**Robot night light with film projector and Bluetooth speaker**

**Who and why**
- Children from three years up, for the bedside. Parents want a soft night light, a moving picture to fall asleep by, and music from a phone.

**What it is**
- A robot figure on two tank tracks. It stands still; the tracks are looks only.
- Two ways of use: the robot's head glows with the pattern, or the pattern falls on walls and ceiling 1 to 3 m away in a dark room.
- The picture turns at about 2 rpm. The face always looks forward.
- Yellow, white and blue light, dimmable.
- Parents change between the two uses, and change the pictures, by hand without tools.

**Targets**
- Volume: 50,000 a year.
- Size: at most 125 wide, 155 long and 200 mm high.
- Mass: at most 500 g.
- Run time: 6 h on one charge, at full light with the picture turning and the radio off.
- Recharges within 8 h with the light on.
- Keys work with less than 2 N, and pressing one does not tip the lamp.

**Loads**
- A hand leaning on the head: 100 N down.
- A thumb on the side of a track: 50 N.
- A hard push on a key, with the lamp held: 30 N.
- Small parts that a child can grip stay on under a 90 N pull (EN 71-1).

**Must fit**
- USB type C charging cables with a plug grip up to 12.35 x 6.5 mm.

**Environment and safety**
- Dry bedrooms.
- The battery is reachable only with a tool; no finger can get caught in the drive.

**Our shop and suppliers**
- A toy and small-appliance maker: printing, stamping, plastics and rubber moulding, die cutting, wire forming, painting and assembly. Toolmakers, die casters, turners, board houses and motor, battery and audio suppliers are close by.

The designer's answer:

Heights are from the floor. The vertical axis runs through the middle of the head, and the face looks toward -y.

**1. What the brief loads**

- A hand presses 100 N on the head, perhaps 15 mm ahead of the axis. The feet must stand outside that point.
- A key is pushed backward high above the table, so the rear feet decide tipping.
- Six hours sets the power. A 3.7 V, 1800 mAh cell holds 6.66 Wh, so light, motor and controller may draw 1.1 W.

**2. A film drum turns inside a fixed head**

A flat turning disc would light only the ceiling. A patterned head that turned would carry the face round with it. So a clear drum, 52 mm high and about 75 mm across, carries a wall film and a top film. It turns under a fixed milky dome, 99 mm across, with about 2 mm of air at the lid. With the dome on, the pattern glows there; with it off, the pattern reaches the room.

Three LEDs sit 2.9 mm from the axis. Each is 3.5 mm long, a quarter of a 14 mm star, so edges on the wall are soft by about that share. In mixed colours, the 5 mm between LEDs also shifts one colour's stars against the next. A lens would sharpen one direction only, and the picture has to go all round.

**3. The motor stands off the axis**

A motor on the axis would push the LEDs aside or put them on the turning part, with a slip ring. Instead a 28 mm geared stepper hangs under the deck, its shaft 27.95 mm forward. The LED leads rise through a 35 mm opening in the middle, and no wire crosses a turning joint.

- Gears: 13 and 67 teeth, module 0.7. The ratio is 5.15, so 10.3 rpm gives 2 rpm.
- Needed: about 58 g turns on a greased ring at 36 mm radius. 0.57 N x 0.3 x 0.036 m = 0.006 N m.
- Available: an estimated 0.017 N m at the shaft x 5.15 x 0.8 = 0.07 N m.
- A forced drum slips the motor's own clutch at 0.12 N m at most. On a 4.55 mm pitch radius that is 26 N on a tooth, or about 32 MPa over 3.4 mm of shared face (form factor 0.35). PA6 yields at about 45 MPa even when damp, so it carries that.

With so little torque needed, a ball bearing gains nothing. An acetal turntable runs in a groove of the ABS deck, and a journal about 41 mm across centres it. The running ring also encloses the gears. Three washer-head screws overlap the rim by 0.9 mm and keep the turntable down when the drum is lifted.

**4. Two twist locks, two different catches**

Dome and drum both come free by a 20° anticlockwise turn. Screws would need a tool, and a plain push fit could be pulled off by the antenna.

- Dome: three lugs turn under the collar's lip. One is 18° wide and the others 12°, so the face can only look forward.
- Drum: the catch must let go below the motor's 0.07 N m, or the turntable would turn with the hand. Its finger gives about 3.3 N/mm. 0.7 mm x 3.3 x tan(22° + 12° friction) x 32 mm gives 0.05 N m. The motor turns in the direction that tightens this lock.

**5. The body: one base, one hull**

Separate tracks bolted to a belly would put two more joints under the hand's load. One moulding therefore forms both tracks and the belly, and one hull forms the collar and both hoods. Four screws from below join them.

The hand's 100 N goes from dome to deck to three brackets in the collar. The front two take about 45 N each. At 7.4 mm reach, on a rib about 1.5 x 8 mm, that is 21 MPa, about half of what ABS yields at.

The side panels are 2.4 mm thick. A 50 N thumb on a strip 40 mm wide and 63 mm tall, less a 12 mm vent slot, gives 29 MPa.

**6. Where the heavy and bulky things go**

The cell is 18.6 mm thick. Above the speaker only 10 mm is left below the main board, so the cell lies low in the right track, on foam under a strap. The speaker faces down through nine slots in the belly. The main board ends 5.5 mm behind the axis, and the motor hangs in front of it, 1 mm above the speaker's magnet.

**7. Keys and charging**

One silicone strip carries four keys, trapped behind the collar. Slits let each move alone onto a 1 N tactile switch. The key board stands in two forks of the base. A 30 N push on the outer key puts about 37.5 N on the nearer fork. At a 7.5 mm lever that is about 20 MPa at its notch.

The USB socket ends inside the collar, so the hull lifts past it. The plug's grip must then enter the wall, through a 13 x 7 mm window. A peg locates the board to keep the socket central.

**8. Making at 50,000 a year**

- ABS, injection moulded: base, hull, panels, fenders, headlamps, face, deck, strap and antenna tip. Walls are mostly 1.6 to 2.4 mm, with draft. Slides form the steep treads, headlamp barrels, key field and charging window.
- PC, moulded: milky dome, clear drum and lid. Drum and lid need polished tools.
- Acetal turntable and PA6 pinion, moulded: gear, bore and running ring lie in one mould half, so they run true.
- TPU antenna, moulded into its ABS tip, so that it springs back when bent.
- TPU feet, moulded, each with a peg for staking.
- Silicone key strip, pressed.
- PET films, 0.3 mm, die-cut; the wall film is then rolled warm.
- Three FR4 boards, etched and assembled.
- Bought: stepper, cell with protection and thermistor, speaker, USB socket, switches, LEDs, connectors, foam pads and 19 tapping screws.

Five keyed leads end on the main board: motor (5 wires), LEDs (4), keys (6), cell (3) and speaker (2).

**9. Assembly**

1. Push the feet's pegs up through the sole and stake them inside; stick in the foam, lay in the cell and screw down its strap.
2. Glue in the speaker; screw down the main board.
3. Stake the fenders to the panels; press the panels down into the tracks.
4. Cement the headlamps into the hull, lower it, and drive four screws from below.
5. Through the collar, fit the key strip and key board; plug in keys, speaker and cell.
6. Screw the motor to the deck, press on the pinion, and screw the deck to the hull.
7. Plug in motor and LEDs through the deck's opening; screw down the LED board.
8. Grease groove and journal; fit the turntable and its three keepers.
9. Load the films, snap on the lid and lock the drum.
10. Glue the face to the dome, screw in the antenna from inside, and lock the dome.

Changing the cell means taking off the dome, drum, LED board, hull and main board. I accept that in exchange for a base without a hatch.

**10. Check against the brief**

- Size: met, 111 x 138 x 179 mm of 125 x 155 x 200.
- Mass: met by estimate, 430 g of 500.
- Picture speed: met, 2 rpm.
- Run time: 6.66 / 1.1 = 6.05 h, with almost no margin; to be tested. It relies on pulsing the motor at 80% and lighting mixed colours in turn. Loud music adds 2 W and cuts the time to about 2 h. If the six hours fall short, a 2200 mAh cell of the same size would give 7.4 h.
- Recharge: 1800 mAh at 0.4 A takes about 5 h with the tail, of 8 allowed. USB feeds the lamp meanwhile. Met by calculation.
- Key force: about 1.2 N of 2, met by estimate. With the mass centred on the axis, the lamp tips at 4.2 N x 43.7 / 69 = 2.7 N, so a 1.2 N press doesn't tip it, but a rough jab still does. That stays open: the buyer must say how hard a press it has to stand, and more would need weight low in the front of the base.
- 100 N on the head: brackets hold by calculation; dome and deck edge to be tested.
- 50 N on a track: about 29 MPa at mid-panel by a strip estimate; the whole panel to be tested, its ends above all.
- 30 N on a key: the fork's 20 MPa is about half of what ABS yields at, but its notch is drawn with a sharp corner and needs a radius before release; the switch, which passes the force on, to be tested.
- 90 N pull: to be tested. A child could choke on a loose foot, and the feet stand 1 mm proud in front and 1.2 mm at the rear. Glue alone would have to carry 90 N on 50 mm², or 1.8 MPa, and could peel. So each foot has a 4.5 mm peg through the sole, melted inside to a head 6.5 mm across. 90 N puts 5.7 MPa on the peg and as much under the head, while TPU of Shore 95 A tears at about 40 MPa. The peg is strong enough by calculation; whether its soft head can slip through the 4.7 mm hole isn't shown. If the test pulls one through, the head must be wider. Headlamps, keys, antenna and its tip are small parts too; their joints have yet to be worked out and pulled. The drum's lid peels off at an estimated 6 N by intent; at 80 mm across it is no small part.
- USB plug: the largest grip has about 0.3 mm a side in width and 0.25 in height. Board tolerance can use that up; the tolerances from peg to window must be added up before release, and the fit tested.
- Picture at 1 to 3 m: to be tested for brightness; its edges are soft.
- Tool-free changes: met, by twist locks and a snap lid; catch forces to be tested.
- Face forward: met, by the unequal lugs.
- Yellow, white and blue light, dimmable: colours met, by three LEDs; a dimmer for each is planned, but isn't in the model yet.
- Music from a phone: planned with a radio, an amplifier and the speaker; the circuit's parts aren't in the model yet, and sound and range are to be tested.
- Battery and gears out of reach: met. Four case screws shut in the cell, and even with the drum off the openings above the gears are under 3 mm wide.

design.py (build123d, millimetres) builds the pieces and their assembly, and ends with product, the parts list, where each made piece names the folder of its shop programs. Its other words: bodies: what moves as one, the first standing still; joins: how the copies of a body hold; joints: a tree, each at 0 in the pose drawn; after: joints that move first; holds_by: the pair that keeps a setting, or hand, or load; flexible: thin and springy; stops: copies that meet at the end of a range; couples: gears, screws, belts and cables; followers: pushed along until they touch; cables: drawn only; order: each copy with the way it comes from, and how far; show: about six seconds of the product at work; comes_out: pulls right out; limbs: a latch, tab or flap that bends as part of its piece; yearly: how many are made in a year; spec: the ratings, loads, sizes and flows of such a product; turn: leaves its place by turning; drives: what moves each axis. Part 1 of 2:

FILE: design.py
"""Robot night light: a turning film projector and Bluetooth speaker on two fixed tank tracks."""

from math import acos, asin, atan2, cos, degrees, hypot, pi, radians, sin, sqrt, tan

from build123d import *


WALL = 2
RIB = 1.2
PLAY = 0.2
DRAFT = 1
LONG_DRAFT = 0.6  # on the tall walls and bosses inside the tracks
SLOPE, LEAN = tan(radians(DRAFT)), tan(radians(LONG_DRAFT))
FAR = 120  # beyond every piece
UP = (Align.CENTER, Align.CENTER, Align.MIN)
DOWN = (Align.CENTER, Align.CENTER, Align.MAX)

# Tapping screws 2.6 x 8 and their bosses
SCREW_D, SCREW_L = 2.6, 8
PILOT, CLEAR, BOSS = 2.1, 3, 5.5
SCREW_PITCH, FLANGE_T = 0.9, 0.8

# Tracks, which are rigid shells: wheel centres as (y, z); sizes across hold at the height SEAM_Z
FRONT_WHEEL, FRONT_R = (-35, 28), 27
REAR_WHEEL, REAR_R = (33.5, 36), 35
SOLE = FRONT_WHEEL[1] - FRONT_R
SEAM_Z, SEAM_ANGLE = 41.5, 6.4  # the hull meets the base on a plane that falls to the front
TUNNEL_X, CHEEK_X, CHANNEL_X, TRACK_X, SIDE_X = 12, 14.1, 14.4, 16.7, 52
BAND, CHEEK_PROUD, CHANNEL_DEEP = 2.2, 1.7, 2.5
LIP, LIP_INSET = 1.2, 4.5  # the rim that holds a side panel
TRACK_EDGE = 1.5
TREAD_PITCH, TREAD_WIDE, TREAD_DEEP, TREAD_COUNT, TREAD_X = 11.4, 1.6, 0.6, 16, (18.5, 49.5)
BELLY_R, BELLY_Z, BELLY_TOP, BELLY_RIM = 75, 36, 55.5, 50.8
FLOOR = SOLE + BAND
FOOT_D, FOOT_H, FEET = 8, 1.5, ((34, -26), (30.5, 43.7))  # the rear pair stands far back, against a push on the keys, and clear of the cell's end wall
FOOT_WEB, FOOT_PEG, FOOT_HEAD = 1.6, 4.5, (6.5, 1.5)  # the sole above a foot, and the peg that is staked over it
WELL_X, WELLS = 38, ((-44, 43), (48, 59))  # case screws as (y, height of the joint)
WELL_BORE, WELL_D, WELL_SOCKET = 5.8, 8.6, 1.5
GUIDES, GUIDE_L = ((-56, 32), (-27, 7), (25, 7), (62.5, 45)), 10  # fins behind a side panel as (y, height)
CRUSH, WEDGE_W = 0.1, 0.8  # what a crush rib loses as it goes in; width of those on the panels

# Hull: collar and hoods
HOOD_FRONT_R = 29.5
HOOD_REAR, HOOD_REAR_R = (38, 41.5), 33
HOOD_X, HOOD_EDGE = 53.6, 1
HOOD_LEAD, HOOD_RIB_Y, HOOD_RIB = 0.8, (-40, -24, 26, 54), (4, 3, 8)  # a rib behind the panel: width, depth that bears, whole depth
COLLAR_R, COLLAR_LOW, COLLAR_TOP, COLLAR_EDGE = 52.6, 55, 82, 1
COLLAR_IN, COLLAR_LIP = 50.9, 49.75
COLLAR_SEAM_Z, COLLAR_SEAM_ARC, SEAM_GROOVE = 62, 80, (0.8, 0.3)  # the seam round the key field
DENT_AT, DENT_SIZE, DENT_DEEP = (-25.5, 68), (8, 2.4), 0.5
PILOT_LIGHT_Z, PILOT_LIGHT_D = 75.5, 2.4  # the power indicator's window, over the second key
LAMP_X, LAMP_Z, LAMP_D, LAMP_T = 33.5, 43.5, 17.5, 1.8
BARREL_Y, BARREL_D, BARREL_BORE, BARREL_L, BARREL_BLEND = -65.2, 19, 15.3, 17, 1.2
KEY_D, KEY_Z, KEY_PITCH, KEY_R, KEY_HOLE = 7.6, 69, 9.7, 54.2, 8.2
KEY_X = [KEY_PITCH * (k - 1.5) for k in range(4)]
KEY_WEB, KEY_WEB_W, KEY_ROOT, KEY_STEM, KEY_PLAY = 1, 48, 59, 4, 0.5
KEY_SLIT, STUD_D, STUD_Z, STUD_SQUEEZE = (0.8, 13), 2.4, 74.4, 0.4

# Side panels and fenders
PANEL_T, RELIEF = 2.4, 0.7
WHEELS = ((FRONT_WHEEL, 20, 17.5), (REAR_WHEEL, 26, 23.5))  # centre, ring's radius, hub's diameter
RING_WIDE = 1.5
VENT_AT, VENT_LENGTHS, VENT_W, VENT_PITCH = (-2, 28), (12, 10, 8), 1.6, 3.5
FENDER_T, FENDER_OFF, FENDER_INSET, FENDER_EDGE = 1.6, 1.7, 0.6, 0.6
FENDER_PEGS = ((-35, 44.5), (0, 55), (45, 56))
PEG, PEG_HOLE, PEG_HEAD = 3, 3.2, (5, 1.1)

# Dome, face and antenna
DOME_R, DOME_TOP, DOME_ROUND = 49.5, 161, 41
FACE_D, FACE_Y, FACE_Z, FACE_EDGE = 56, -53.5, 116.5, 1.5
EYE_D, EYE_X, EYE_Z = 11, 13, 122.3
BROW_AT, BROW_SIZE, BROW_ANGLE = (9, 129.5), (7, 2.4), 36
FACE_PEGS, FACE_GAP = (101, 118), 0.05
STALK_D, STALK_BEND, STALK_ANGLE, STALK_RUN, STALK_FOOT = 4.4, 13, 94, 13.5, (11, 1)
STALK_NECK, STALK_NECK_L, CROWN_FLOOR = (7, 5.2), 6, 1.5
TIP_D, TIP_SOCKET = 12, 8

# Twist locks of dome and drum: three lugs each, freed anticlockwise
TWIST = 20
NOTCH_AT = 90
LUG_R, LUG_H, LUG_ARCS, STOP_ARC = 50.7, 1.85, (18, 12, 12), 4  # one lug is wider, so that the face can only look forward
TAB_ARC, HOOK_ARC, HOOK_PLAY = 14, 15, 0.3
LUG_RAMP, TAB_RAMP = (3, 0.9), (2.5, 0.7)  # lead-ins as (length, drop); they draw dome and drum down onto their catches
DOME_LIFT, DRUM_LIFT = 80, 15
CATCH_END, CATCH_W, CATCH_SLOT, CATCH_SINK = 3, 2.6, 1.2, 0.3  # a spring finger, whose ridge clicks into a notch
DOME_RIDGE, DRUM_RIDGE = (3, 1.1, 45), (5.6, 1, 22)
CATCH_TRAVEL, CATCH_STOP = 0.9, (4, 1)
DOME_CATCH_X, DOME_CATCH_L, DRUM_CATCH_Y, DRUM_CATCH_L = 40.5, 14, 32, 12

# Deck, gears and turntable
DECK_Z = 76
DECK_TOP = DECK_Z + WALL
DECK_SCREW_R, DECK_HOLE_R, BRACKET_H, RELIEF_SLOT = 43.5, 17.5, 8, (5, 5)
MODULE, PINION_TEETH, GEAR_TEETH, SHIFT, BACKLASH, PRESSURE = 0.7, 13, 67, 0.3, 0.16, 20
RATIO = GEAR_TEETH / PINION_TEETH
GEAR_WIDE, PINION_WIDE, PINION_Z, PINION_HUB = 4.5, 3.7, 78.4, 7.5
PINION_PLAY, CRUSH_D, CRUSH_X = 0.1, 0.8, 1.1
TABLE_TOP, TABLE_T, TABLE_R, TABLE_HOLE = 85, 1.8, 39.5, 20.5
JOURNAL_H, JOURNAL_T, JOURNAL_PLAY, BOSS_PLAY = 4.5, 1.4, 0.15, 0.05  # radial plays, which the tooth force takes up outward
CENTRES = MODULE * (PINION_TEETH + GEAR_TEETH) / 2 - BOSS_PLAY  # they run at 28.15, with a contact ratio of 1.33
RUNNER_R, RUNNER_T, GROOVE_H, GROOVE_PLAY = 35.5, 1.4, 1.5, 0.4
HUB_R, HOOK_R, HOOK_T = 27, 29.5, 1.4
KEEPER_AT, KEEPER_R, KEEPER_Z, KEEPER_POST, KEEPER_FLANGE = 30, 42.6, 85.3, 5.2, 8

# Film drum, lid and films
DRUM_R, DRUM_H, DRUM_T, DRUM_BEAD = 36.6, 52, 1.6, (0.55, 1.4)
DRUM_RIM = DRUM_R + DRUM_H * SLOPE
LID_SKIRT, LID_BARB, LID_RAMP, LID_BARB_ARC, LID_BAND_ARC = 5, 0.3, 25, 16, 54
LID_TAB, LID_TAB_ARC = 2.4, 24
LID_BORE = DRUM_RIM + DRUM_BEAD[0] + PLAY
FILM_T, FILM_H, FILM_GAP = 0.3, 50, 2
FILM_R = DRUM_R - DRUM_T
LID_CREST_Z = -FILM_T - DRUM_BEAD[1] - 0.05 - LID_BARB / tan(radians(LID_RAMP))
LID_CATCH_Z = LID_CREST_Z + (LID_BARB + PLAY) / tan(radians(LID_RAMP))
STAR_R, STAR_WAIST, STAR_POINT, DOT_D, FILM_FIELDS = 8.5, 4.2, 0.8, 5, 8
WALL_STARS, WALL_DOTS, TOP_STARS, TOP_DOTS = (14, 35), (38, 12), (24, 5), (14, 30)

# Geared stepper, 28 mm can, 1:64
MOTOR_Z = 71
CAN_D, CAN_H, CAN_OFFSET = 28, 19, 8
EAR_PITCH, EAR_W, EAR_T, EAR_HOLE = 35, 7, 0.8, 4.2
MOTOR_BOSS, SHAFT_D, SHAFT_L, FLATS, FLATS_L = (9, 1.5), 5, 10, 3, 6
COVER_W, COVER_OUT = 14.6, 17
MOTOR_SCREW_L, MOTOR_FLANGE, MOTOR_POST = 6, 6.5, 6.2
CAN_Y = CAN_OFFSET - CENTRES

# Protected 18650 cell in the right track, on foam; the bay takes packs of 68 to 71 x 18.4 to 19.6
CELL_D, CELL_L, CELL_X = 18.6, 69, 32
PAD_SIZE, END_PAD_SIZE, PAD_SQUEEZE = (10, 30, 4), (10, 10, 5), 0.28
CELL_Z = FLOOR + PAD_SIZE[2] * (1 - PAD_SQUEEZE) + CELL_D / 2
BAY_D, BAY_L = 19.8, CELL_L + 2 * END_PAD_SIZE[2] * (1 - PAD_SQUEEZE)
BAY_Z = CELL_Z + (CELL_D - BAY_D) / 2
CRADLE_Y, CRADLE_W, END_WALL, GUSSET_X, GUSSET_L = 20, 23, (16, 1.6), 6, 9
STRAP_W, STRAP_SPAN, STRAP_Z = 10, 27.2, BAY_Z + 3

# Oval speaker in the belly, over a grille that sounds into the tunnel between the tracks
SPEAKER_SIZE, SPEAKER_H, SPEAKER_MAGNET, SPEAKER_RIM, SPEAKER_Z = (40, 28), 9, 16, 2, 42
SPEAKER_LEDGE, SPEAKER_TAG = 1.5, (0, 11, -5.5)
GRILLE_SLOTS, GRILLE_W, GRILLE_PITCH = (14, 18, 20, 20, 20, 20, 20, 18, 14), 1.8, 3.6

# Boards and their plugs (JST PH, 2 mm pitch)
BOARD_T, BOARD_HOLE = 1.6, 3
MAIN_Z = 61
MAIN_HALF = ((30, 5.5), (30, 37), (14, 46.5), (11, 49), (6, 50.3))
MAIN_SCREWS, MAIN_REST_Y, MAIN_REST = ((0, 27), (0, 36)), 18, (1.5, 6)
MAIN_PEG_AT, MAIN_PEG, MAIN_PEG_HOLE, MAIN_PEG_POST, MAIN_PEG_H, MAIN_PEG_LEAD = (-11.3, 45.5), 2, 2.2, 3.2, 2.6, 0.5
PLUG_PITCH, PLUG_Y, SOCKET_H, PLUG_H, PIN_HOLE = 2, 10, 6, 8, 0.75
PLUGS = {"Key": (-21.2, 6), "Motor": (-6, 5), "LED": (6, 4), "Speaker": (15.1, 2), "Cell": (23.5, 3)}  # x, ways
USB_Y, USB_SIZE, USB_LEGS, USB_SLOT = 47.3, (8.94, 6.8, 3.16), (4.32, (-3, 0.8)), (1.2, 0.6)  # USB type C, six pins; it ends inside the collar, so the hull lifts past it
USB_WINDOW = (13, 7)  # USB type C: the plug's grip, 12.35 x 6.5 at most, passes through
USB_Z = MAIN_Z + BOARD_T + USB_SIZE[2] / 2
INDICATOR_X, INDICATOR_D = 9, 1.6
KEY_BOARD_Y, KEY_BOARD_W, KEY_BOARD_Z = -39.9, 57, (60, 75.7)
KEY_PADS_Z, WIRE_HOLE = 61.8, 0.8
FORK_T, FORK_BACK, FORK_FLOOR, FORK_LIP, FORK_NOTCH = 2, 6, 61.5, 2.5, 3
SWITCH_W, SWITCH_H, SWITCH_BODY, SWITCH_BUTTON, SWITCH_PINS, SWITCH_HOLE, SWITCH_TRAVEL = 6, 5, 3.5, 3.5, (4.5, 6.5), 1.1, 0.25
LED_Z, LED_BOARD_D, LED_POST_X, LED_PADS_Y = 87, 37, 13.5, -7
LED_SIZE, LED_R = (3.5, 2.8, 0.7), 2.9  # LED 2835


# ---------------------------------------------------------------- shared outlines and bodies

def polar(r, angle, centre=(0, 0)):
    return centre[0] + r * cos(radians(angle)), centre[1] + r * sin(radians(angle))


def seam_plane(up=0):
    return Plane((0, 0, SEAM_Z + up), x_dir=(1, 0, 0), z_dir=(0, -sin(radians(SEAM_ANGLE)), cos(radians(SEAM_ANGLE))))


def track_outline(inset=0):
    """A track from the side: round both wheels, then straight up with draft."""
    front, rear = FRONT_R - inset, REAR_R - inset
    a, b = polar(front, 180 + DRAFT, FRONT_WHEEL), polar(rear, -DRAFT, REAR_WHEEL)
    with BuildSketch() as outline:
        with BuildLine():
            CenterArc(FRONT_WHEEL, front, 180 + DRAFT, 90 - DRAFT)
            Line((FRONT_WHEEL[0], SOLE + inset), (REAR_WHEEL[0], SOLE + inset))
            CenterArc(REAR_WHEEL, rear, 270, 90 - DRAFT)
            Polyline(b, polar(FAR / 2, 90 - DRAFT, b), polar(FAR / 2, 90 + DRAFT, a), a)
        make_face()
    return outline.sketch


def hood_outline(inset=0):
    """A hood from the side: two arcs and their common tangent, running on below the seam."""
    front, rear = HOOD_FRONT_R - inset, HOOD_REAR_R - inset
    dy, dz = HOOD_REAR[0] - FRONT_WHEEL[0], HOOD_REAR[1] - FRONT_WHEEL[1]
    top = 90 + degrees(atan2(dz, dy) + asin((rear - front) / hypot(dy, dz)))
    with BuildSketch() as outline:
        with BuildLine():
            CenterArc(HOOD_REAR, rear, 0, top)
            Line(polar(rear, top, HOOD_REAR), polar(front, top, FRONT_WHEEL))
            CenterArc(FRONT_WHEEL, front, top, 180 - top)
            Polyline(polar(front, 180, FRONT_WHEEL), (HOOD_REAR[0] + rear, FRONT_WHEEL[1]), polar(rear, 0, HOOD_REAR))
        make_face()
    return outline.sketch


def above_seam(up=0):
    """All that lies above the seam, from the side."""
    with BuildSketch() as field:
        with Locations(Location((0, SEAM_Z + up), SEAM_ANGLE)):
            Rectangle(2 * FAR, FAR, align=(Align.CENTER, Align.MIN))
    return field.sketch


def slab(x0, lean0, x1, lean1):
    """The room between two planes along the robot; a lean of 1 is a draft toward +x going up, -1 toward -x."""
    with BuildPart() as room:
        with BuildSketch(Plane.XZ):
            Polygon(*[(x + lean * LEAN * (z - SEAM_Z), z) for x, lean, z in ((x0, lean0, -20), (x1, lean1, -20), (x1, lean1, FAR), (x0, lean0, FAR))], align=None)
        extrude(amount=FAR, both=True)
    return room.part


def across(outline, x0, lean0, x1, lean1):
    """A side outline, drawn across the robot between two drafted planes."""
    with BuildPart() as body:
        with BuildSketch(Plane.YZ):
            add(outline)
        extrude(amount=2 * FAR, both=True)
        add(slab(x0, lean0, x1, lean1), mode=Mode.INTERSECT)
    return body.part


def post(d, z0, z1, slope=SLOPE):
    """A drafted round body on the z axis: d across at z0, widening toward z1."""
    wide = d / 2 + abs(z1 - z0) * slope
    with BuildPart() as body:
        with Locations((0, 0, min(z0, z1))):
            Cone(*((d / 2, wide) if z1 > z0 else (wide, d / 2)), abs(z1 - z0), align=UP)
    return body.part


def pilot(z0, z1):
    """The drafted hole for a tapping screw, from its mouth at z0 to its floor at z1."""
    return post(PILOT, z0, z1, -LEAN)


def rib(x, y, z0, z1, slope=LEAN):
    """A drafted rib on the z axis: x by y at z0, widening toward z1."""
    with BuildPart() as body:
        for z, more in ((z0, 0), (z1, 2 * abs(z1 - z0) * slope)):
            with BuildSketch(Plane.XY.offset(z)):
                Rectangle(x + more, y + more)
        loft(ruled=True)
    return body.part


def ring(points, start=0, arc=360):
    """An (r, z) outline turned about the z axis."""
    with BuildPart() as body:
        with BuildSketch(Plane.XZ.rotated((0, 0, start))):
            Polygon(*points, align=None)
        revolve(axis=Axis.Z, revolution_arc=arc)
    return body.part


def sector(r0, r1, z0, z1, start=0, arc=360):
    """A flat ring about the z axis, or a part of one."""
    with BuildPart() as body:
        with BuildSketch(Plane.XY.offset(z0)):
            if arc == 360:
                Circle(r1)
                Circle(r0, mode=Mode.SUBTRACT)
            else:
                with BuildLine():
                    inner, outer = CenterArc((0, 0), r0, start, arc), CenterArc((0, 0), r1, start, arc)
                    Line(inner @ 0, outer @ 0)
                    Line(inner @ 1, outer @ 1)
                make_face()
        extrude(amount=z1 - z0, dir=(0, 0, 1))
    return body.part


def belly_ball(inset=0, top=BELLY_TOP):
    with BuildPart() as ball:
        with BuildSketch(Plane.XZ):
            with Locations((0, BELLY_Z + BELLY_R)):
                Circle(BELLY_R - inset)
            Rectangle(FAR, top, align=Align.MIN, mode=Mode.INTERSECT)
        revolve(axis=Axis.Z)
    return ball.part


def tunnel_top(more=0):
    """The room under the collar between the tracks; the collar's edge is bevelled to run on into the belly."""
    r, bevel = COLLAR_R + 0.8, 1.4
    with BuildPart() as room:
        add(ring([(0, SEAM_Z), (r + 0.3 + more, SEAM_Z), (r + more, COLLAR_LOW + bevel + more), (r - bevel, COLLAR_LOW + more), (0, COLLAR_LOW + more)]))
        add(slab(-TUNNEL_X - 0.5 - more, 1, TUNNEL_X + 0.5 + more, -1), mode=Mode.INTERSECT)
    return room.part


def dome_body(inset=0, below=0):
    r, low, top = DOME_R - inset, DECK_TOP - below, DOME_TOP - inset
    with BuildPart() as body:
        with BuildSketch(Plane.XZ) as half:
            Polygon((0, low), (r + below * SLOPE, low), (r - (top - DECK_TOP) * SLOPE, top), (0, top), align=None)
            fillet(half.vertices().group_by(Axis.Y)[-1].sort_by(Axis.X)[-1], DOME_ROUND - inset)
        revolve(axis=Axis.Z)
    return body.part


def gear_outline(teeth, shift):
    """Involute teeth, the first on the x axis."""
    pitch = MODULE * teeth / 2
    base, root, tip = pitch * cos(radians(PRESSURE)), pitch + MODULE * (shift - 1.25), pitch + MODULE * (shift + 1)
    involute = lambda a: tan(a) - a
    thick = MODULE * (pi / 2 + 2 * shift * tan(radians(PRESSURE))) - BACKLASH / 2
    half = lambda r: degrees(thick / 2 / pitch + involute(radians(PRESSURE)) - involute(acos(min(base / r, 1))))
    rise, fall = ([polar(r, side * half(r)) for r in (root, (root + tip) / 2, tip)] for side in (-1, 1))
    with BuildLine() as tooth:
        ThreePointArc(*rise)
        Line(rise[-1], fall[-1])
        ThreePointArc(*reversed(fall))
        Line(fall[0], polar(root, 360 / teeth - half(root)))
    return Face(Wire([edge.rotate(Axis.Z, 360 * k / teeth) for k in range(teeth) for edge in tooth.edges()]))


def treads():
    """Each tread groove as (y, z, direction of the band's outward normal), from the front axle round to the back."""
    front, flat, rear = FRONT_R * pi / 2, REAR_WHEEL[0] - FRONT_WHEEL[0], REAR_R * radians(90 - DRAFT)
    for run in (TREAD_PITCH * k for k in range(TREAD_COUNT)):
        if run < front:
            angle = 180 + degrees(run / FRONT_R)
            yield *polar(FRONT_R, angle, FRONT_WHEEL), angle
        elif run < front + flat:
            yield FRONT_WHEEL[0] + run - front, SOLE, 270
        elif run < front + flat + rear:
            angle = 270 + degrees((run - front - flat) / REAR_R)
            yield *polar(REAR_R, angle, REAR_WHEEL), angle
        else:
            yield *polar(run - front - flat - rear, 90 - DRAFT, polar(REAR_R, -DRAFT, REAR_WHEEL)), -DRAFT


def pins(name):
    """The x of each pin of a plug."""
    x, ways = PLUGS[name]
    return [x + PLUG_PITCH * (k - (ways - 1) / 2) for k in range(ways)]


def ridge(size, length, more=0):
    """A catch's ridge along y, or with more the notch that it clicks into."""
    wide, high, ramp = size
    with BuildPart() as body:
        with BuildSketch(Plane.XZ):
            with Locations((0, -CATCH_SINK)):
                Trapezoid(wide + 2 * more, high + more / 2, ramp, align=(Align.CENTER, Align.MIN))
        extrude(amount=length / 2, both=True)
    return body.part


def lug(r0, r1, high, arc, ramp):
    """A twist lock's lug, from the x axis anticlockwise; its top falls toward the end that leads when it is locked."""
    long, drop = ramp
    with BuildPart() as body:
        add(sector(r0, r1, 0, high, 0, arc))
        with BuildSketch(Plane.YZ):
            Polygon((-long, high - 2 * drop), (2 * long, high + drop), (-long, high + drop), align=None)
        extrude(amount=r1 + 1, mode=Mode.SUBTRACT)
    return body.part


def oval(size, levels):
    """An oblong with round ends, along y, through levels (z, growth all round)."""
    with BuildPart() as body:
        for z, more in levels:
            with BuildSketch(Plane.XY.offset(z)):
                SlotOverall(size[0] + 2 * more, size[1] + 2 * more, rotation=90)
        loft(ruled=True)
    return body.part


def bore_r(z):
    """The turntable's drafted bore, on which it runs."""
    return TABLE_HOLE + (TABLE_TOP - z) * LEAN


def panel_back(z):
    """The x of the right side panel's inner face."""
    return SIDE_X - PANEL_T + (z - SEAM_Z) * LEAN


def guide_gap(z):
    """Between a side panel and the fins behind it, whose drafts part going up."""
    return PLAY + 2 * LEAN * (z - FLOOR)


def hood_room():
    """The room under the right hood; it flares at the outer edge, which leads the hood in behind the fender."""
    with BuildPart() as room:
        for more in (-0.3, HOOD_LEAD + 0.3):
            with BuildSketch(side_place(1, HOOD_X - HOOD_LEAD + more) * Plane.YZ.location):
                add(hood_outline(WALL - more))
        loft(ruled=True)
        add(across(hood_outline(WALL), TUNNEL_X - 0.7, 1, FAR / 2, 0))
    return room.part


def hood_rib(y):
    """A rib under the right hood that backs the side panel's top edge; its slope pushes the panel out as the hull goes on."""
    wide, bears, deep = HOOD_RIB
    with BuildSketch() as strip:
        add(hood_outline(WALL))
        with Locations((y, 0)):
            Rectangle(RIB, 2 * FAR, mode=Mode.INTERSECT)
    roof = strip.sketch.bounding_box().max.Y
    with BuildPart() as body:
        for down, less in ((-WALL, 0), (bears, 0), (deep, wide - RIB)):
            with BuildSketch(Plane.XY.offset(roof - down)):
                with Locations((panel_back(roof - down) - PLAY / 2 - less, y)):
                    Rectangle(wide - less - 2 * down * SLOPE, RIB - 2 * down * LEAN, align=(Align.MAX, Align.CENTER))
        loft(ruled=True)
        add(across(hood_outline(WALL / 2), 0, 0, FAR, 0), mode=Mode.INTERSECT)
    return body.part


def peg(length, staked, d=PEG, head=PEG_HEAD):
    """A peg up the z axis, with its head melted flat or still standing as moulded."""
    head_d, head_h = head
    with BuildPart() as body:
        if staked:
            Cylinder(d / 2, length, align=UP)
            with Locations((0, 0, length)):
                Cylinder(head_d / 2, head_h, align=UP)
        else:
            long = length + head_h * (head_d / d) ** 2
            add(post(d - long * LEAN, long, 0, LEAN))
    return body.part


# ---------------------------------------------------------------- the body

def make_track_base():
    inside = across(track_outline(BAND / 2), 0, 0, FAR, 0)
    with BuildPart() as pod:
        add(across(track_outline(), TRACK_X, -1, SIDE_X, 1))
        fillet([e for e in pod.edges() if e.bounding_box().size.X < 2 and e.bounding_box().min.Z < SEAM_Z], TRACK_EDGE)
        add(across(track_outline(CHANNEL_DEEP), CHEEK_X - 1, 0, TRACK_X + 1, 0))
        add(across(track_outline(-CHEEK_PROUD), TUNNEL_X, -1, CHANNEL_X, 1))
        split(bisect_by=Plane.XY.offset(SOLE))
        split(bisect_by=seam_plane(), keep=Keep.BOTTOM)
        with BuildSketch(Plane.YZ.offset(TREAD_X[0])):  # tread grooves
            with Locations(*[Location((y, z), angle) for y, z, angle in treads()]):
                Polygon((-TREAD_DEEP, 0), (TREAD_DEEP, -TREAD_WIDE), (TREAD_DEEP, TREAD_WIDE), align=None)
        extrude(amount=TREAD_X[1] - TREAD_X[0], mode=Mode.SUBTRACT)
        with Locations(*FEET):  # flat seats of the feet below and of their staked heads above
            add(post(FOOT_D + WALL, FOOT_H - 0.3, FOOT_H + 2 * BAND))
            Cylinder(FOOT_D / 2 + PLAY, FOOT_H, align=UP, mode=Mode.SUBTRACT)
            Cylinder((FOOT_PEG + PLAY) / 2, FOOT_H + BAND, align=UP, mode=Mode.SUBTRACT)
            with Locations((0, 0, FOOT_H + FOOT_WEB)):
                Cylinder(FOOT_HEAD[0] / 2 + PLAY, 2 * BAND, align=UP, mode=Mode.SUBTRACT)
        add(across(track_outline(BAND), TRACK_X + WALL, -1, SIDE_X - LIP, 1), mode=Mode.SUBTRACT)
        add(across(track_outline(LIP_INSET), CHEEK_X, -1, FAR / 2, 0), mode=Mode.SUBTRACT)
        for y, top in GUIDES:  # with the lip, four fins make a tapered groove for the side panel
            with BuildPart(mode=Mode.PRIVATE) as guide:
                with Locations((panel_back(top) - guide_gap(top) - RIB / 2, y)):
                    add(rib(RIB, GUIDE_L, top, 0))
                chamfer(guide.edges().group_by(Axis.Z)[-1].sort_by(Axis.X)[-1], RIB / 2)
            add(guide.part & inside)
        for y, z in WELLS:  # deep wells for the case screws
            add(post(WELL_D, z + WELL_SOCKET, 0, LEAN).moved(Pos(WELL_X, y)) & inside)
            with Locations((WELL_X, y, 0)):
                add(post(WELL_BORE, z - WALL, 0, LEAN), mode=Mode.SUBTRACT)
                add(post(BOSS + 2 * PLAY, z, z + WELL_SOCKET, 0.2), mode=Mode.SUBTRACT)
                Cylinder(CLEAR / 2, z, align=UP, mode=Mode.SUBTRACT)
        add(across(hood_outline(WALL + PLAY) & above_seam(), TUNNEL_X, -1, CHEEK_X, -1))  # the cheek rises under the hood
        add(post(2 * BELLY_RIM, BELLY_TOP, SEAM_Z) & slab(TUNNEL_X, -1, CHEEK_X, -1))
    with BuildPart() as base:
        add(pod.part)
        mirror(about=Plane.YZ)
        add(belly_ball() & post(2 * BELLY_RIM, BELLY_TOP, SEAM_Z - 10) & slab(-TUNNEL_X - 1, 0, TUNNEL_X + 1, 0))
        add(belly_ball(WALL), mode=Mode.SUBTRACT)
        add(post(2 * BELLY_RIM, BELLY_TOP, COLLAR_TOP), mode=Mode.SUBTRACT)
        for x, y in MAIN_SCREWS:  # posts of the main board, cored from below
            add(post(BOSS, MAIN_Z, BELLY_Z, LEAN).moved(Pos(x, y)) & belly_ball(WALL / 2, COLLAR_TOP))
            with Locations((x, y, 0)):
                add(post(CLEAR, MAIN_Z - SCREW_L - RIB, BELLY_Z, LEAN), mode=Mode.SUBTRACT)
                add(pilot(MAIN_Z, MAIN_Z - SCREW_L + 0.5), mode=Mode.SUBTRACT)
        with BuildPart(mode=Mode.PRIVATE) as locator:  # a peg in the main board centres the charging socket in its window
            with Locations(MAIN_PEG_AT):
                add(post(MAIN_PEG_POST, MAIN_Z, BELLY_Z, LEAN))
                add(post(MAIN_PEG, MAIN_Z, MAIN_Z + MAIN_PEG_H, -LEAN))
            chamfer(locator.edges().sort_by(Axis.Z)[-1], MAIN_PEG_LEAD)
            add(belly_ball(WALL / 2, COLLAR_TOP), mode=Mode.INTERSECT)
        add(locator.part)
        with BuildPart(mode=Mode.PRIVATE) as forks:  # they hold the key board and back it
            with Locations(*[(side * KEY_PITCH, KEY_BOARD_Y + BOARD_T + FORK_BACK / 2, 0) for side in (-1, 1)]):
                add(rib(FORK_T, FORK_BACK, KEY_BOARD_Z[1] - 1, BELLY_Z))
            with Locations(*[(side * KEY_PITCH, KEY_BOARD_Y, 0) for side in (-1, 1)]):
                add(rib(FORK_T + 2 * LEAN * (KEY_BOARD_Z[1] - 1 - FORK_FLOOR - FORK_LIP), 5, FORK_FLOOR + FORK_LIP, BELLY_Z))
            with Locations((0, KEY_BOARD_Y + (BOARD_T - 0.3) / 2, 0)):
                add(rib(FAR, BOARD_T + 0.3, FORK_FLOOR, DECK_Z), mode=Mode.SUBTRACT)
            add(belly_ball(WALL / 2, COLLAR_TOP), mode=Mode.INTERSECT)
        add(forks.part)
        with BuildPart(mode=Mode.PRIVATE) as seat:  # the speaker's seat, and two rests for the main board
            add(oval(SPEAKER_SIZE, ((BELLY_Z, PLAY + RIB + 0.2), (SPEAKER_Z + SPEAKER_RIM, PLAY + RIB))))
            add(oval(SPEAKER_SIZE, ((BELLY_Z, -SPEAKER_LEDGE - 0.1), (SPEAKER_Z, -SPEAKER_LEDGE))), mode=Mode.SUBTRACT)
            add(oval(SPEAKER_SIZE, ((SPEAKER_Z, PLAY), (SPEAKER_Z + SPEAKER_RIM, PLAY + 0.3))), mode=Mode.SUBTRACT)
            with Locations(*[(side * SPEAKER_SIZE[1] / 2, 0, SPEAKER_Z) for side in (-1, 1)]):
                Box(8, FAR, SPEAKER_RIM, align=UP, mode=Mode.SUBTRACT)
            with Locations(*[(side * (TUNNEL_X + 1), MAIN_REST_Y, 0) for side in (-1, 1)]):
                add(rib(*MAIN_REST, MAIN_Z, BELLY_Z))
            add(belly_ball(WALL / 2, COLLAR_TOP) & slab(-CHEEK_X, 1, CHEEK_X, -1), mode=Mode.INTERSECT)
        add(seat.part)
        with BuildSketch(Plane.XY.offset(BELLY_Z)):  # grille
            for k, length in enumerate(GRILLE_SLOTS):
                with Locations((0, GRILLE_PITCH * (k - (len(GRILLE_SLOTS) - 1) / 2))):
                    SlotOverall(length, GRILLE_W)
        extrude(amount=SPEAKER_Z - BELLY_Z, taper=DRAFT, mode=Mode.SUBTRACT)
        with BuildPart(mode=Mode.PRIVATE) as cradle:  # two saddles for the cell, and two end walls with gussets that tie them to the screw wells
            with Locations(*[(CELL_X, side * CRADLE_Y, 0) for side in (-1, 1)]):
                add(rib(CRADLE_W, RIB, BAY_Z - 3, SOLE))
            with Locations(Location((CELL_X, 0, BAY_Z), (90, 0, 0))):
                Cylinder(BAY_D / 2, CELL_L, mode=Mode.SUBTRACT)
            top = CELL_Z + END_PAD_SIZE[1] / 2
            for side in (-1, 1):
                with Locations((CELL_X, side * (BAY_L + END_WALL[1]) / 2, 0)):
                    add(rib(*END_WALL, top, SOLE))
                    with Locations(*[(x, side * GUSSET_L / 2, 0) for x in (-GUSSET_X, GUSSET_X)]):
                        add(rib(RIB, GUSSET_L, top, SOLE))
            with Locations(*[(WELL_X, y, 0) for y, z in WELLS]):
                Cylinder(WELL_D / 2, FAR, mode=Mode.SUBTRACT)
        add(cradle.part & inside)
        with BuildPart(mode=Mode.PRIVATE) as bosses:  # of the strap; a rib ties the inner one to the cheek
            with Locations((CHEEK_X + RIB / 2, 0, 0)):
                add(rib(2 * RIB, BOSS / 2, STRAP_Z - 1, FLOOR))
            for side, floor in ((-1, SOLE + LIP_INSET), (1, FLOOR)):
                with Locations((CELL_X + side * STRAP_SPAN / 2, 0, 0)):
                    add(post(BOSS, STRAP_Z, FLOOR - 1, LEAN))
                    add(pilot(STRAP_Z, floor), mode=Mode.SUBTRACT)
            Box(2 * TRACK_X + WALL, FAR, SOLE + CHANNEL_DEEP + 1, align=UP, mode=Mode.SUBTRACT)
        add(bosses.part)
    return base.part


def make_hull():
    under_lip = COLLAR_TOP - WALL
    locked = NOTCH_AT - TWIST
    with BuildPart() as hood:
        add(across(hood_outline(), TUNNEL_X, 1, HOOD_X, 1))
        fillet([e for e in hood.faces().sort_by(Axis.X)[0].edges() if e.bounding_box().max.Z > SEAM_Z + 1], HOOD_EDGE)
        barrel = Plane.XZ.offset(-BARREL_Y).location * Pos(LAMP_X, LAMP_Z)  # the headlamp's barrel blends into the hood
        with Locations(barrel):
            add(post(BARREL_D, 0, -BARREL_L))
        fillet(hood.edges(Select.NEW), BARREL_BLEND)
        add(post(BARREL_BORE, 0, -BARREL_L, -SLOPE).moved(barrel) - across(hood_outline(), 0, 0, FAR, 0), mode=Mode.SUBTRACT)
    with BuildPart() as hull:
        add(post(2 * COLLAR_R, COLLAR_TOP, SEAM_Z + 9))
        fillet(hull.edges().sort_by(Axis.Z)[-1], COLLAR_EDGE)
        add([hood.part, hood.part.mirror(Plane.YZ)])
        room = hood_room()
        add([room, room.mirror(Plane.YZ)], mode=Mode.SUBTRACT)
        add(post(2 * COLLAR_IN, under_lip, SEAM_Z - 10), mode=Mode.SUBTRACT)
        add(tunnel_top(), mode=Mode.SUBTRACT)
        split(bisect_by=seam_plane())
        with Locations((0, 0, under_lip)):
            Cylinder(COLLAR_LIP, WALL, align=UP, mode=Mode.SUBTRACT)
        for y, z in WELLS:  # bosses of the case screws
            for x in (-WELL_X, WELL_X):
                add(post(BOSS, z, COLLAR_TOP).moved(Pos(x, y)) & across(hood_outline(WALL / 2), -FAR, 0, FAR, 0))
                with Locations((x, y)):
                    add(pilot(z, z + SCREW_L + 2.5), mode=Mode.SUBTRACT)
        ribs = [hood_rib(y) for y in HOOD_RIB_Y]
        add(ribs + [each.mirror(Plane.YZ) for each in ribs])
        for k, arc in enumerate(LUG_ARCS):  # twist lock: a notch and two end walls
            with Locations(Rot(0, 0, 120 * k)):
                add(sector(COLLAR_LIP - 1, COLLAR_IN + 0.1, under_lip, COLLAR_TOP, NOTCH_AT - arc / 2 - 1, arc + 2), mode=Mode.SUBTRACT)
                for start in (locked - arc / 2 - STOP_ARC, NOTCH_AT + arc / 2):
                    add(sector(COLLAR_LIP + 0.1, COLLAR_IN + 0.5, DECK_TOP - 0.5, under_lip, start, STOP_ARC))
        with PolarLocations(DECK_SCREW_R, 3, NOTCH_AT):  # a bracket for the deck under each notch
            reach = COLLAR_IN - DECK_SCREW_R
            add(post(BOSS, DECK_Z - BRACKET_H, DECK_Z))
            with Locations((reach / 2 + 0.5, 0, 0)):
                add(rib(reach, RIB + 0.2, DECK_Z - BRACKET_H, DECK_Z))
            with Locations((reach + 0.3 - RELIEF_SLOT[0] / 2, 0, 0)):
                add(rib(*RELIEF_SLOT, DECK_Z, COLLAR_TOP), mode=Mode.SUBTRACT)
            add(pilot(DECK_Z, DECK_Z - BRACKET_H), mode=Mode.SUBTRACT)
        reach, gap = CATCH_STOP  # a rib under the dome's catch stops it before a finger can break it
        with Locations((COLLAR_LIP - 0.05, 0, 0)):
            with Locations((1, 0, 0)):
                add(rib(2, RIB, DECK_Z - BRACKET_H, under_lip + 1, 0))
            with Locations((1 - reach / 2, 0, 0)):
                add(rib(reach + 1, RIB, DECK_Z - BRACKET_H, DECK_Z - gap, 0))
        with Locations(*[Plane.XZ.offset(COLLAR_IN - 6).location * Pos(x, KEY_Z) for x in KEY_X]):
            add(post(KEY_HOLE - 0.1, 0, 10), mode=Mode.SUBTRACT)
        with Locations(Plane.XZ.offset(COLLAR_IN - 6).location * Pos(KEY_X[1], PILOT_LIGHT_Z)):
            add(post(PILOT_LIGHT_D, 0, 10), mode=Mode.SUBTRACT)
        wide, deep = SEAM_GROOVE  # the key field's seam, along its foot and up both sides
        r, first = COLLAR_R + (COLLAR_TOP - COLLAR_SEAM_Z) * SLOPE, 270 - COLLAR_SEAM_ARC / 2
        add(ring([(r - deep, COLLAR_SEAM_Z), (r + deep, COLLAR_SEAM_Z - wide), (r + deep, COLLAR_SEAM_Z + wide)], first, COLLAR_SEAM_ARC), mode=Mode.SUBTRACT)
        for angle in (first, first + COLLAR_SEAM_ARC):
            with BuildSketch(Rot(0, 0, angle) * Location((r, 0, COLLAR_SEAM_Z), (0, -DRAFT, 0))):
                Polygon((0.05 - deep, 0), (deep, -wide), (deep, wide), align=None)
            extrude(amount=COLLAR_TOP - COLLAR_SEAM_Z, mode=Mode.SUBTRACT)
        with BuildPart(mode=Mode.PRIVATE) as dent:  # a shallow slot beside the keys
            with BuildSketch(Plane.XZ):
                with Locations(DENT_AT):
                    SlotOverall(*DENT_SIZE)
            extrude(amount=KEY_R)
            add(post(2 * (COLLAR_R - DENT_DEEP), COLLAR_TOP, SEAM_Z), mode=Mode.SUBTRACT)
        add(dent.part, mode=Mode.SUBTRACT)
        with BuildSketch(Plane.XZ.offset(-USB_Y)):  # window of the charging socket and its indicator
            with Locations((0, USB_Z)):
                RectangleRounded(*USB_WINDOW, 1.5)
            with Locations((INDICATOR_X, USB_Z)):
                Circle(INDICATOR_D / 2)
        extrude(amount=-7, mode=Mode.SUBTRACT)
    return hull.part


def side_panel(side):
    """Its outer face lies on x = 0 and looks toward the side given, 1 or -1."""
    roof = hood_outline(WALL + PLAY) + Rectangle(2 * FAR, 2 * FRONT_WHEEL[1] + 2)
    plate, field = track_outline(BAND + PLAY) & roof, track_outline(LIP_INSET + PLAY) & roof
    inside, fender = Plane.YZ.offset(-side * PANEL_T), above_seam(-0.2)
    with BuildPart() as panel:
        with BuildSketch(inside):
            add(plate)
        extrude(amount=side * (PANEL_T - LIP))
        with BuildSketch(inside):
            add(field)
        extrude(amount=side * PANEL_T)
        with BuildSketch(Plane.YZ):  # wheel rims and hubs
            for centre, rim, hub in WHEELS:
                with Locations(centre):
                    Circle(rim + RING_WIDE / 2)
                    Circle(rim - RING_WIDE / 2, mode=Mode.SUBTRACT)
                    Circle(hub / 2)
            add(fender, mode=Mode.SUBTRACT)
        extrude(amount=side * RELIEF)
        with BuildSketch(Plane.YZ):
            for k, length in enumerate(VENT_LENGTHS, -1):
                with Locations((VENT_AT[0], VENT_AT[1] + k * VENT_PITCH)):
                    SlotOverall(length, VENT_W)
            with Locations(*FENDER_PEGS):
                Circle(PEG_HOLE / 2)
        extrude(amount=-side * PANEL_T, mode=Mode.SUBTRACT)
        with BuildPart(mode=Mode.PRIVATE) as wedges:  # crush ribs: each bears on a fin of the track and presses the panel against the lip
            for y, top in GUIDES:
                with BuildSketch(Plane.XZ.offset(-y)):
                    Polygon((-side * PANEL_T, FLOOR), *[(-side * (PANEL_T + guide_gap(z) + CRUSH), z) for z in (FLOOR + 1, top)], (-side * PANEL_T, top), align=None)
                extrude(amount=WEDGE_W / 2, both=True)
            add(across(track_outline(BAND + 2 * PLAY), -FAR, 0, FAR, 0), mode=Mode.INTERSECT)
        add(wedges.part)
    return panel.part


def make_right_panel():
    return side_panel(1)


def make_left_panel():
    return side_panel(-1)


def make_right_fender(staked=True):
    """In the coordinates of its side panel."""
    plate = hood_outline(FENDER_INSET) & above_seam()
    frame = (hood_outline(5) & above_seam(FENDER_EDGE)) - (hood_outline(5 + RIB) & above_seam(FENDER_EDGE + RIB))
    with BuildPart() as fender:
        with BuildSketch(Plane.YZ.offset(FENDER_OFF)):
            add(plate)
            fillet([vertices().sort_by(Axis.X)[k] for k in (0, -1)], 1)
        extrude(amount=FENDER_T)
        fillet(fender.edges().group_by(Axis.X)[-1], FENDER_EDGE)
        with BuildSketch(Plane.YZ):  # a rib stands it off the panel
            add(frame)
        extrude(amount=FENDER_OFF)
        with Locations(*[Location((FENDER_OFF, y, z), (0, -90, 0)) for y, z in FENDER_PEGS]):
            add(peg(FENDER_OFF + PANEL_T, staked))
    return fender.part


def make_left_fender(staked=True):
    right = make_right_fender(staked)
    with BuildPart() as fender:
        add(right)
        mirror(about=Plane.YZ, mode=Mode.REPLACE)
    return fender.part


def make_headlamp():
    with BuildPart() as lamp:
        Cylinder(LAMP_D / 2, LAMP_T, align=UP)
        fillet(lamp.edges().sort_by(Axis.Z)[-1], 0.8)
        add(sector(BARREL_BORE / 2 - 0.1 - RIB, BARREL_BORE / 2 - 0.1, -1.5, 0))  # spigot
        chamfer(lamp.edges().group_by(Axis.Z)[0].sort_by(SortBy.LENGTH)[-1], 0.3)
    return lamp.part


def make_foot(staked=True):
    """Its seat lies on z = 0, and its peg goes up through the sole. The TPU is of Shore 95 A: it grips the table and can be staked."""
    with BuildPart() as foot:
        Cone(FOOT_D / 2 - 0.65, FOOT_D / 2, FOOT_H, align=DOWN)
        add(peg(FOOT_WEB, staked, FOOT_PEG, FOOT_HEAD))
    return foot.part


def make_key_strip():
    """Four keys of translucent grey silicone on a thin web that follows the collar; their stems end on one plane, in front of the switches."""
    between = [KEY_PITCH * k for k in range(-2, 3)]
    back = Plane.XZ.offset(SWITCH_H + KEY_PLAY - KEY_BOARD_Y)
    with BuildPart() as strip:
        with BuildSketch(back):
            with Locations(*[(x, KEY_Z) for x in KEY_X]):
                Circle(KEY_D / 2)
        extrude(amount=KEY_R)
        add(sector(COLLAR_IN - KEY_WEB / 2, KEY_R, 0, FAR), mode=Mode.INTERSECT)
        fillet([e for e in strip.edges() if hypot((e @ 0.5).X, (e @ 0.5).Y) > KEY_R - 0.01], 0.7)
        with BuildPart(mode=Mode.PRIVATE) as web:
            with BuildSketch(Plane.XZ):
                with Locations((0, BELLY_TOP)):
                    RectangleRounded(KEY_WEB_W, COLLAR_TOP - WALL - PLAY - BELLY_TOP, 2, align=(Align.CENTER, Align.MIN))
                with Locations(*[(x, KEY_ROOT) for x in between]):  # slits let each key move alone
                    Rectangle(*KEY_SLIT, align=(Align.CENTER, Align.MIN), mode=Mode.SUBTRACT)
            extrude(amount=KEY_R)
            add(sector(COLLAR_IN - KEY_WEB, COLLAR_IN, 0, FAR), mode=Mode.INTERSECT)
        add(web.part)
        for x in KEY_X:
            with BuildSketch(back):
                with Locations((x, KEY_Z)):
                    Circle(KEY_STEM / 2)
            extrude(amount=sqrt(COLLAR_IN ** 2 - x ** 2) + back.origin.Y)
        for x in between:  # squeezed studs keep the web at the collar and the key board at its forks
            with BuildSketch(Plane.XZ.offset(-KEY_BOARD_Y - STUD_SQUEEZE)):
                with Locations((x, STUD_Z)):
                    Circle(STUD_D / 2)
            extrude(amount=sqrt((COLLAR_IN - KEY_WEB / 2) ** 2 - x ** 2) + KEY_BOARD_Y + STUD_SQUEEZE + 0.05)
    return strip.part


def make_cell_strap():
    """About the bay's axis; it presses the cell down into the foam."""
    foot, top = STRAP_Z - BAY_Z, BAY_D / 2 + WALL
    with BuildPart() as strap:
        with BuildSketch(Plane.XZ):
            Circle(top)
            with Locations((0, foot)):
                Rectangle(FAR, WALL, align=(Align.CENTER, Align.MIN))
            Circle(BAY_D / 2, mode=Mode.SUBTRACT)
        extrude(amount=STRAP_W, both=True)
        with BuildSketch(Plane.XY.offset(foot)):
            RectangleRounded(STRAP_SPAN + BOSS + 1, STRAP_W, 2)
        extrude(amount=top, taper=DRAFT, mode=Mode.INTERSECT)
        with GridLocations(STRAP_SPAN, 0, 2, 1):
            Cylinder(CLEAR / 2, 2 * top, mode=Mode.SUBTRACT)
    return strap.part


# ---------------------------------------------------------------- the projector

def make_deck():
    with BuildPart() as deck:
        with BuildSketch(Plane.XY.offset(DECK_Z)):
            Circle(DOME_R)
        extrude(amount=WALL)
        chamfer(deck.edges().sort_by(Axis.Z)[0], 0.5)
        for r in (RUNNER_R - GROOVE_PLAY - RIB, RUNNER_R + RUNNER_T + GROOVE_PLAY):  # the turntable's weight rides in this groove, greased
            add(sector(r, r + RIB, DECK_TOP, DECK_TOP + GROOVE_H))
        chamfer(deck.edges().group_by(Axis.Z)[-1].sort_by(SortBy.LENGTH)[1:3], 0.3)
        top = DECK_TOP + JOURNAL_H  # a journal inside the gear centres the turntable
        foot_r, top_r = bore_r(DECK_TOP) - JOURNAL_PLAY, bore_r(top) - JOURNAL_PLAY
        add(ring([(top_r - JOURNAL_T - 0.1, DECK_TOP), (foot_r, DECK_TOP), (top_r + 0.5 * LEAN, top - 0.5), (top_r - 0.5, top), (top_r - JOURNAL_T, top)]))
        with PolarLocations(KEEPER_R, 3, KEEPER_AT):
            add(post(KEEPER_POST, KEEPER_Z, DECK_TOP))
            add(pilot(KEEPER_Z, DECK_Z), mode=Mode.SUBTRACT)
        with GridLocations(2 * LED_POST_X, 0, 2, 1):
            add(post(BOSS, LED_Z, DECK_TOP))
            add(pilot(LED_Z, DECK_TOP), mode=Mode.SUBTRACT)
        with Locations((-EAR_PITCH / 2, CAN_Y, 0), (EAR_PITCH / 2, CAN_Y, 0)):  # the motor hangs on two bosses
            add(post(MOTOR_POST, MOTOR_Z, DECK_Z))
            add(pilot(MOTOR_Z, DECK_TOP), mode=Mode.SUBTRACT)
        with Locations((0, -CENTRES, 0)):  # a collar centres the motor's boss
            add(post(MOTOR_BOSS[0] + PLAY + 2 * RIB, MOTOR_Z, DECK_Z))
            add(post(MOTOR_BOSS[0] + 2 * BOSS_PLAY, MOTOR_Z, DECK_TOP), mode=Mode.SUBTRACT)
        with BuildSketch(Plane.XY.offset(DECK_Z)):
            Circle(DECK_HOLE_R)  # open in the middle, where the motor and the LEDs are plugged in
            with Locations((-DECK_HOLE_R, 0), (DECK_HOLE_R, 0)):
                SlotOverall(2 * (DECK_HOLE_R - LED_POST_X) + BOSS + WALL, BOSS + WALL, mode=Mode.SUBTRACT)
            with PolarLocations(DECK_SCREW_R, 3, NOTCH_AT):
                Circle(CLEAR / 2)
            with Locations((DOME_CATCH_X - CATCH_SLOT, -DOME_CATCH_L)):  # the dome's catch is cut free from the rim
                Rectangle(CATCH_SLOT, DOME_CATCH_L + CATCH_END, align=Align.MIN)
            with Locations((DOME_CATCH_X - CATCH_SLOT, CATCH_END)):
                Rectangle(DOME_R, CATCH_SLOT, align=Align.MIN)
        extrude(amount=WALL, mode=Mode.SUBTRACT)
        with Locations((DOME_CATCH_X - CATCH_SLOT / 2, -DOME_CATCH_L, DECK_TOP - CATCH_SINK)):
            Box(DOME_R, DOME_CATCH_L + CATCH_END + CATCH_SLOT / 2, WALL, align=Align.MIN, mode=Mode.SUBTRACT)
        with Locations(Location((DOME_R - WALL / 2 - 0.2, 0, DECK_TOP), (0, 0, 90))):
            add(ridge(DOME_RIDGE, WALL))
    return deck.part


def make_turntable():
    under, hook_z = TABLE_TOP - TABLE_T, TABLE_TOP + DRUM_T + HOOK_PLAY
    top, runner = hook_z + HOOK_T, (under - DECK_TOP) * SLOPE
    with BuildPart() as table:
        with BuildSketch(Plane.XY.offset(under)):
            Circle(TABLE_R)
        extrude(amount=TABLE_T)
        with BuildSketch(Plane.XY.offset(under)):
            add(gear_outline(GEAR_TEETH, -SHIFT))
        extrude(amount=-GEAR_WIDE)
        add(post(2 * TABLE_HOLE, TABLE_TOP, under - GEAR_WIDE, LEAN), mode=Mode.SUBTRACT)
        add(ring([(RUNNER_R + runner / 3, DECK_TOP), (RUNNER_R + RUNNER_T, DECK_TOP), (RUNNER_R + RUNNER_T + runner, under), (RUNNER_R - runner / 2, under)]))
        entry = TAB_ARC + TWIST
        with PolarLocations(0, 3):  # twist lock: a hub that centres the drum, a hook over its moulding window, and two end walls
            add(sector(HUB_R - HOOK_T, HUB_R, TABLE_TOP, top, -STOP_ARC, entry + 2 * STOP_ARC))
            add(sector(HUB_R, HOOK_R + 0.2, under, TABLE_TOP, 0, HOOK_ARC), mode=Mode.SUBTRACT)
            add(sector(HUB_R - 1, HOOK_R, hook_z, top, -STOP_ARC, STOP_ARC + HOOK_ARC))
            for start in (-STOP_ARC, entry):
                add(sector(HUB_R - 1, HOOK_R, TABLE_TOP, top, start, STOP_ARC))
            add(sector(HOOK_R - 0.5 - RIB, HOOK_R - 0.5, TABLE_TOP, top, entry + 1, 118 - entry))  # a rail carries the tabs from lock to lock, so they can only drop in at an entry
        with BuildSketch(Plane.XY.offset(under)):  # the drum's catch is cut free on three sides
            with Locations((-DRUM_CATCH_L, DRUM_CATCH_Y)):
                Rectangle(DRUM_CATCH_L + CATCH_END + CATCH_SLOT, CATCH_W + 2 * CATCH_SLOT, align=(Align.MIN, Align.CENTER))
                Rectangle(DRUM_CATCH_L + CATCH_END, CATCH_W, align=(Align.MIN, Align.CENTER), mode=Mode.SUBTRACT)
        extrude(amount=TABLE_T, mode=Mode.SUBTRACT)
        with Locations((-DRUM_CATCH_L, DRUM_CATCH_Y, TABLE_TOP)):
            Box(DRUM_CATCH_L + CATCH_END + CATCH_SLOT / 2, CATCH_W + CATCH_SLOT, 2 * CATCH_SINK, align=(Align.MIN, Align.CENTER, Align.CENTER), mode=Mode.SUBTRACT)
        with Locations((0, DRUM_CATCH_Y, TABLE_TOP)):
            add(ridge(DRUM_RIDGE, CATCH_W))
    return table.part

def make_pinion():
    """It stands on the shoulder of the motor's flats, which drive it; four crush ribs grip them, and the turntable shuts it in."""
    teeth_z = PINION_Z - (MOTOR_Z + SHAFT_L - FLATS_L)
    with BuildPart() as pinion:
        Cylinder(PINION_HUB / 2, teeth_z, align=UP)
        with BuildSketch(Plane.XY.offset(teeth_z)):
            add(gear_outline(PINION_TEETH, SHIFT), rotation=180 / PINION_TEETH)
        extrude(amount=PINION_WIDE)
        with BuildSketch():
            Circle((SHAFT_D + PINION_PLAY) / 2)
            Rectangle(2 * SHAFT_D, FLATS + PINION_PLAY, mode=Mode.INTERSECT)
        extrude(amount=teeth_z + PINION_WIDE, mode=Mode.SUBTRACT)
        chamfer(pinion.faces().sort_by(Axis.Z)[0].inner_wires()[0].edges(), 0.3)
        with Locations((0, 0, 1)):
            with GridLocations(2 * CRUSH_X, FLATS + CRUSH_D - 2 * CRUSH, 2, 2):
                Cone(CRUSH_D / 4, CRUSH_D / 2, 1, align=UP)
                with Locations((0, 0, 1)):
                    Cylinder(CRUSH_D / 2, teeth_z + PINION_WIDE - 2, align=UP)
    return pinion.part


def make_film_drum():
    bead, bead_h = DRUM_BEAD
    with BuildPart() as drum:
        add(ring([(HOOK_R + 0.4, 0), (DRUM_R, 0), (DRUM_RIM - (bead_h + bead) * SLOPE, DRUM_H - bead_h - bead), (DRUM_RIM + bead, DRUM_H - bead_h), (DRUM_RIM + bead, DRUM_H - bead),
                  (DRUM_RIM, DRUM_H), (DRUM_RIM - DRUM_T, DRUM_H), (FILM_R, DRUM_T), (HOOK_R + 0.4, DRUM_T)]))
        with PolarLocations(0, 3):
            add(lug(HUB_R + PLAY, HOOK_R + 1, DRUM_T, TAB_ARC, TAB_RAMP))
            with Locations((0, DRUM_CATCH_Y, 0)):
                add(ridge(DRUM_RIDGE, CATCH_W + 1.2, 0.05), mode=Mode.SUBTRACT)
    return drum.part


def make_drum_lid():
    """Its underside lies on z = 0, on the top film. A thumb under one tab peels it off with about 6 N."""
    bore, barb = LID_BORE, LID_BORE - PLAY - LID_BARB
    with BuildPart() as lid:
        add(post(2 * (bore + DRUM_T), DRUM_T, -LID_SKIRT))
        fillet(lid.edges().sort_by(Axis.Z)[-1], 0.8)
        with BuildPart(mode=Mode.PRIVATE) as tab:
            add(sector(bore, bore + DRUM_T + LID_TAB, -LID_SKIRT, RIB - LID_SKIRT, -LID_TAB_ARC / 2, LID_TAB_ARC))
            fillet(tab.edges().filter_by(Axis.Z).group_by(Axis.X)[-1], 1.5)
        with PolarLocations(0, 3):
            add(tab.part)
        add(post(2 * bore, 0, -LID_SKIRT), mode=Mode.SUBTRACT)
        with PolarLocations(0, 3):  # a barb at each tab, with a flat ramp each way; a long window over it lets the skirt spring
            add(ring([(bore + 0.1, LID_CATCH_Z + 0.1 / tan(radians(LID_RAMP))), (barb, LID_CREST_Z), (barb, LID_CREST_Z - 0.3), (bore + 0.1, LID_CREST_Z - 2)], -LID_BARB_ARC / 2, LID_BARB_ARC))
            add(sector(bore - RIB, bore + 0.05, LID_CATCH_Z + 0.05, DRUM_T, -LID_BAND_ARC / 2, LID_BAND_ARC), mode=Mode.SUBTRACT)
    return lid.part


def star_points():
    return [polar((STAR_R, STAR_WAIST)[k % 2], 90 + 36 * k) for k in range(10)]


def star():
    with BuildSketch() as outline:
        Polygon(*star_points(), align=None)
        fillet(outline.vertices(), STAR_POINT)
    return outline.sketch


def wall_pattern():
    """For each field round the wall film: its angle, the star's height and the dot's."""
    return [(360 * (k + 0.5) / FILM_FIELDS, WALL_STARS[k % 2], WALL_DOTS[k % 2]) for k in range(FILM_FIELDS)]


def top_pattern():
    """The places of the top film's stars and of its dots."""
    r, count = TOP_STARS
    return [(0, 0), *[polar(r, 360 * k / count) for k in range(count)]], [polar(d, 360 * (k + 0.5) / count) for k in range(count) for d in TOP_DOTS]


def make_wall_film():
    shape = star()
    with BuildPart() as film:
        add(sector(FILM_R - FILM_T, FILM_R, 0, FILM_H, FILM_GAP / 2, 360 - FILM_GAP))
        for angle, star_z, dot_z in wall_pattern():
            with BuildSketch(Plane.YZ.rotated((0, 0, angle))):
                with Locations((0, star_z)):
                    add(shape)
                with Locations((0, dot_z)):
                    Circle(DOT_D / 2)
            extrude(amount=DRUM_R, mode=Mode.SUBTRACT)
    return film.part


def make_top_film():
    shape, (stars, dots) = star(), top_pattern()
    with BuildPart() as film:
        with BuildSketch():
            Circle(DRUM_RIM)
            with Locations(*stars):
                add(shape, mode=Mode.SUBTRACT)
            with Locations(*dots):
                Circle(DOT_D / 2, mode=Mode.SUBTRACT)
        extrude(amount=FILM_T)
    return film.part


# ---------------------------------------------------------------- the head

def make_dome():
    with BuildPart() as dome:
        add(dome_body())
        for k, arc in enumerate(LUG_ARCS):  # lugs of the twist lock
            with Locations(Location((0, 0, DECK_TOP), (0, 0, NOTCH_AT - TWIST + 120 * k - arc / 2))):
                add(lug(DOME_R - 1, LUG_R, LUG_H, arc, LUG_RAMP))
        add(dome_body(WALL, 1), mode=Mode.SUBTRACT)
        with Locations(Location((DOME_R - WALL / 2, 0, DECK_TOP), (0, 0, 90))):  # the catch's notch
            add(ridge(DOME_RIDGE, 2 * WALL, 0.05), mode=Mode.SUBTRACT)
        with Locations((0, 0, DOME_TOP)):  # an oblong socket keys the antenna, and its screw bears under the floor
            add(oval(STALK_NECK, ((-STALK_NECK_L - CROWN_FLOOR, RIB), (-WALL / 2, RIB + 0.15))))
            add(oval(STALK_NECK, ((-STALK_NECK_L, -0.05), (0, 0.05))), mode=Mode.SUBTRACT)
            Cylinder(CLEAR / 2, STALK_NECK_L + CROWN_FLOOR, align=DOWN, mode=Mode.SUBTRACT)
        with BuildSketch(Plane.XZ):
            with Locations(*[(0, z) for z in FACE_PEGS]):
                Circle(PEG_HOLE / 2)
        extrude(amount=DOME_R, mode=Mode.SUBTRACT)
    return dome.part


def make_face_disc():
    """It goes on from outside: two pegs locate it, and a bead of adhesive round its rim holds it."""
    front = Plane.XZ.offset(-FACE_Y)
    with BuildPart() as face:
        with Locations(front.location * Pos(0, FACE_Z)):
            add(post(FACE_D, 0, -FACE_D / 2))
            fillet(face.edges().sort_by(Axis.Y)[0], FACE_EDGE)
            add(post(FACE_D - 2 * WALL, -WALL, -FACE_D), mode=Mode.SUBTRACT)
        add(dome_body(-FACE_GAP), mode=Mode.SUBTRACT)  # the rim follows the dome
        with BuildSketch(front):  # eyes and brows
            for side in (-1, 1):
                with Locations((side * EYE_X, EYE_Z)):
                    Circle(EYE_D / 2)
                with Locations((side * BROW_AT[0], BROW_AT[1])):
                    SlotOverall(*BROW_SIZE, rotation=side * BROW_ANGLE)
        extrude(amount=RELIEF)
        for z in FACE_PEGS:
            long = -FACE_Y - DOME_R + (z - DECK_TOP) * SLOPE + 0.5
            with Locations(Location((0, FACE_Y + WALL, z), (-90, 0, 0))):
                add(ring([(0, 0), (PEG / 2 + long * LEAN, 0), (PEG / 2, long - 0.5), (PEG / 2 - 0.5, long), (0, long)]))
    return face.part
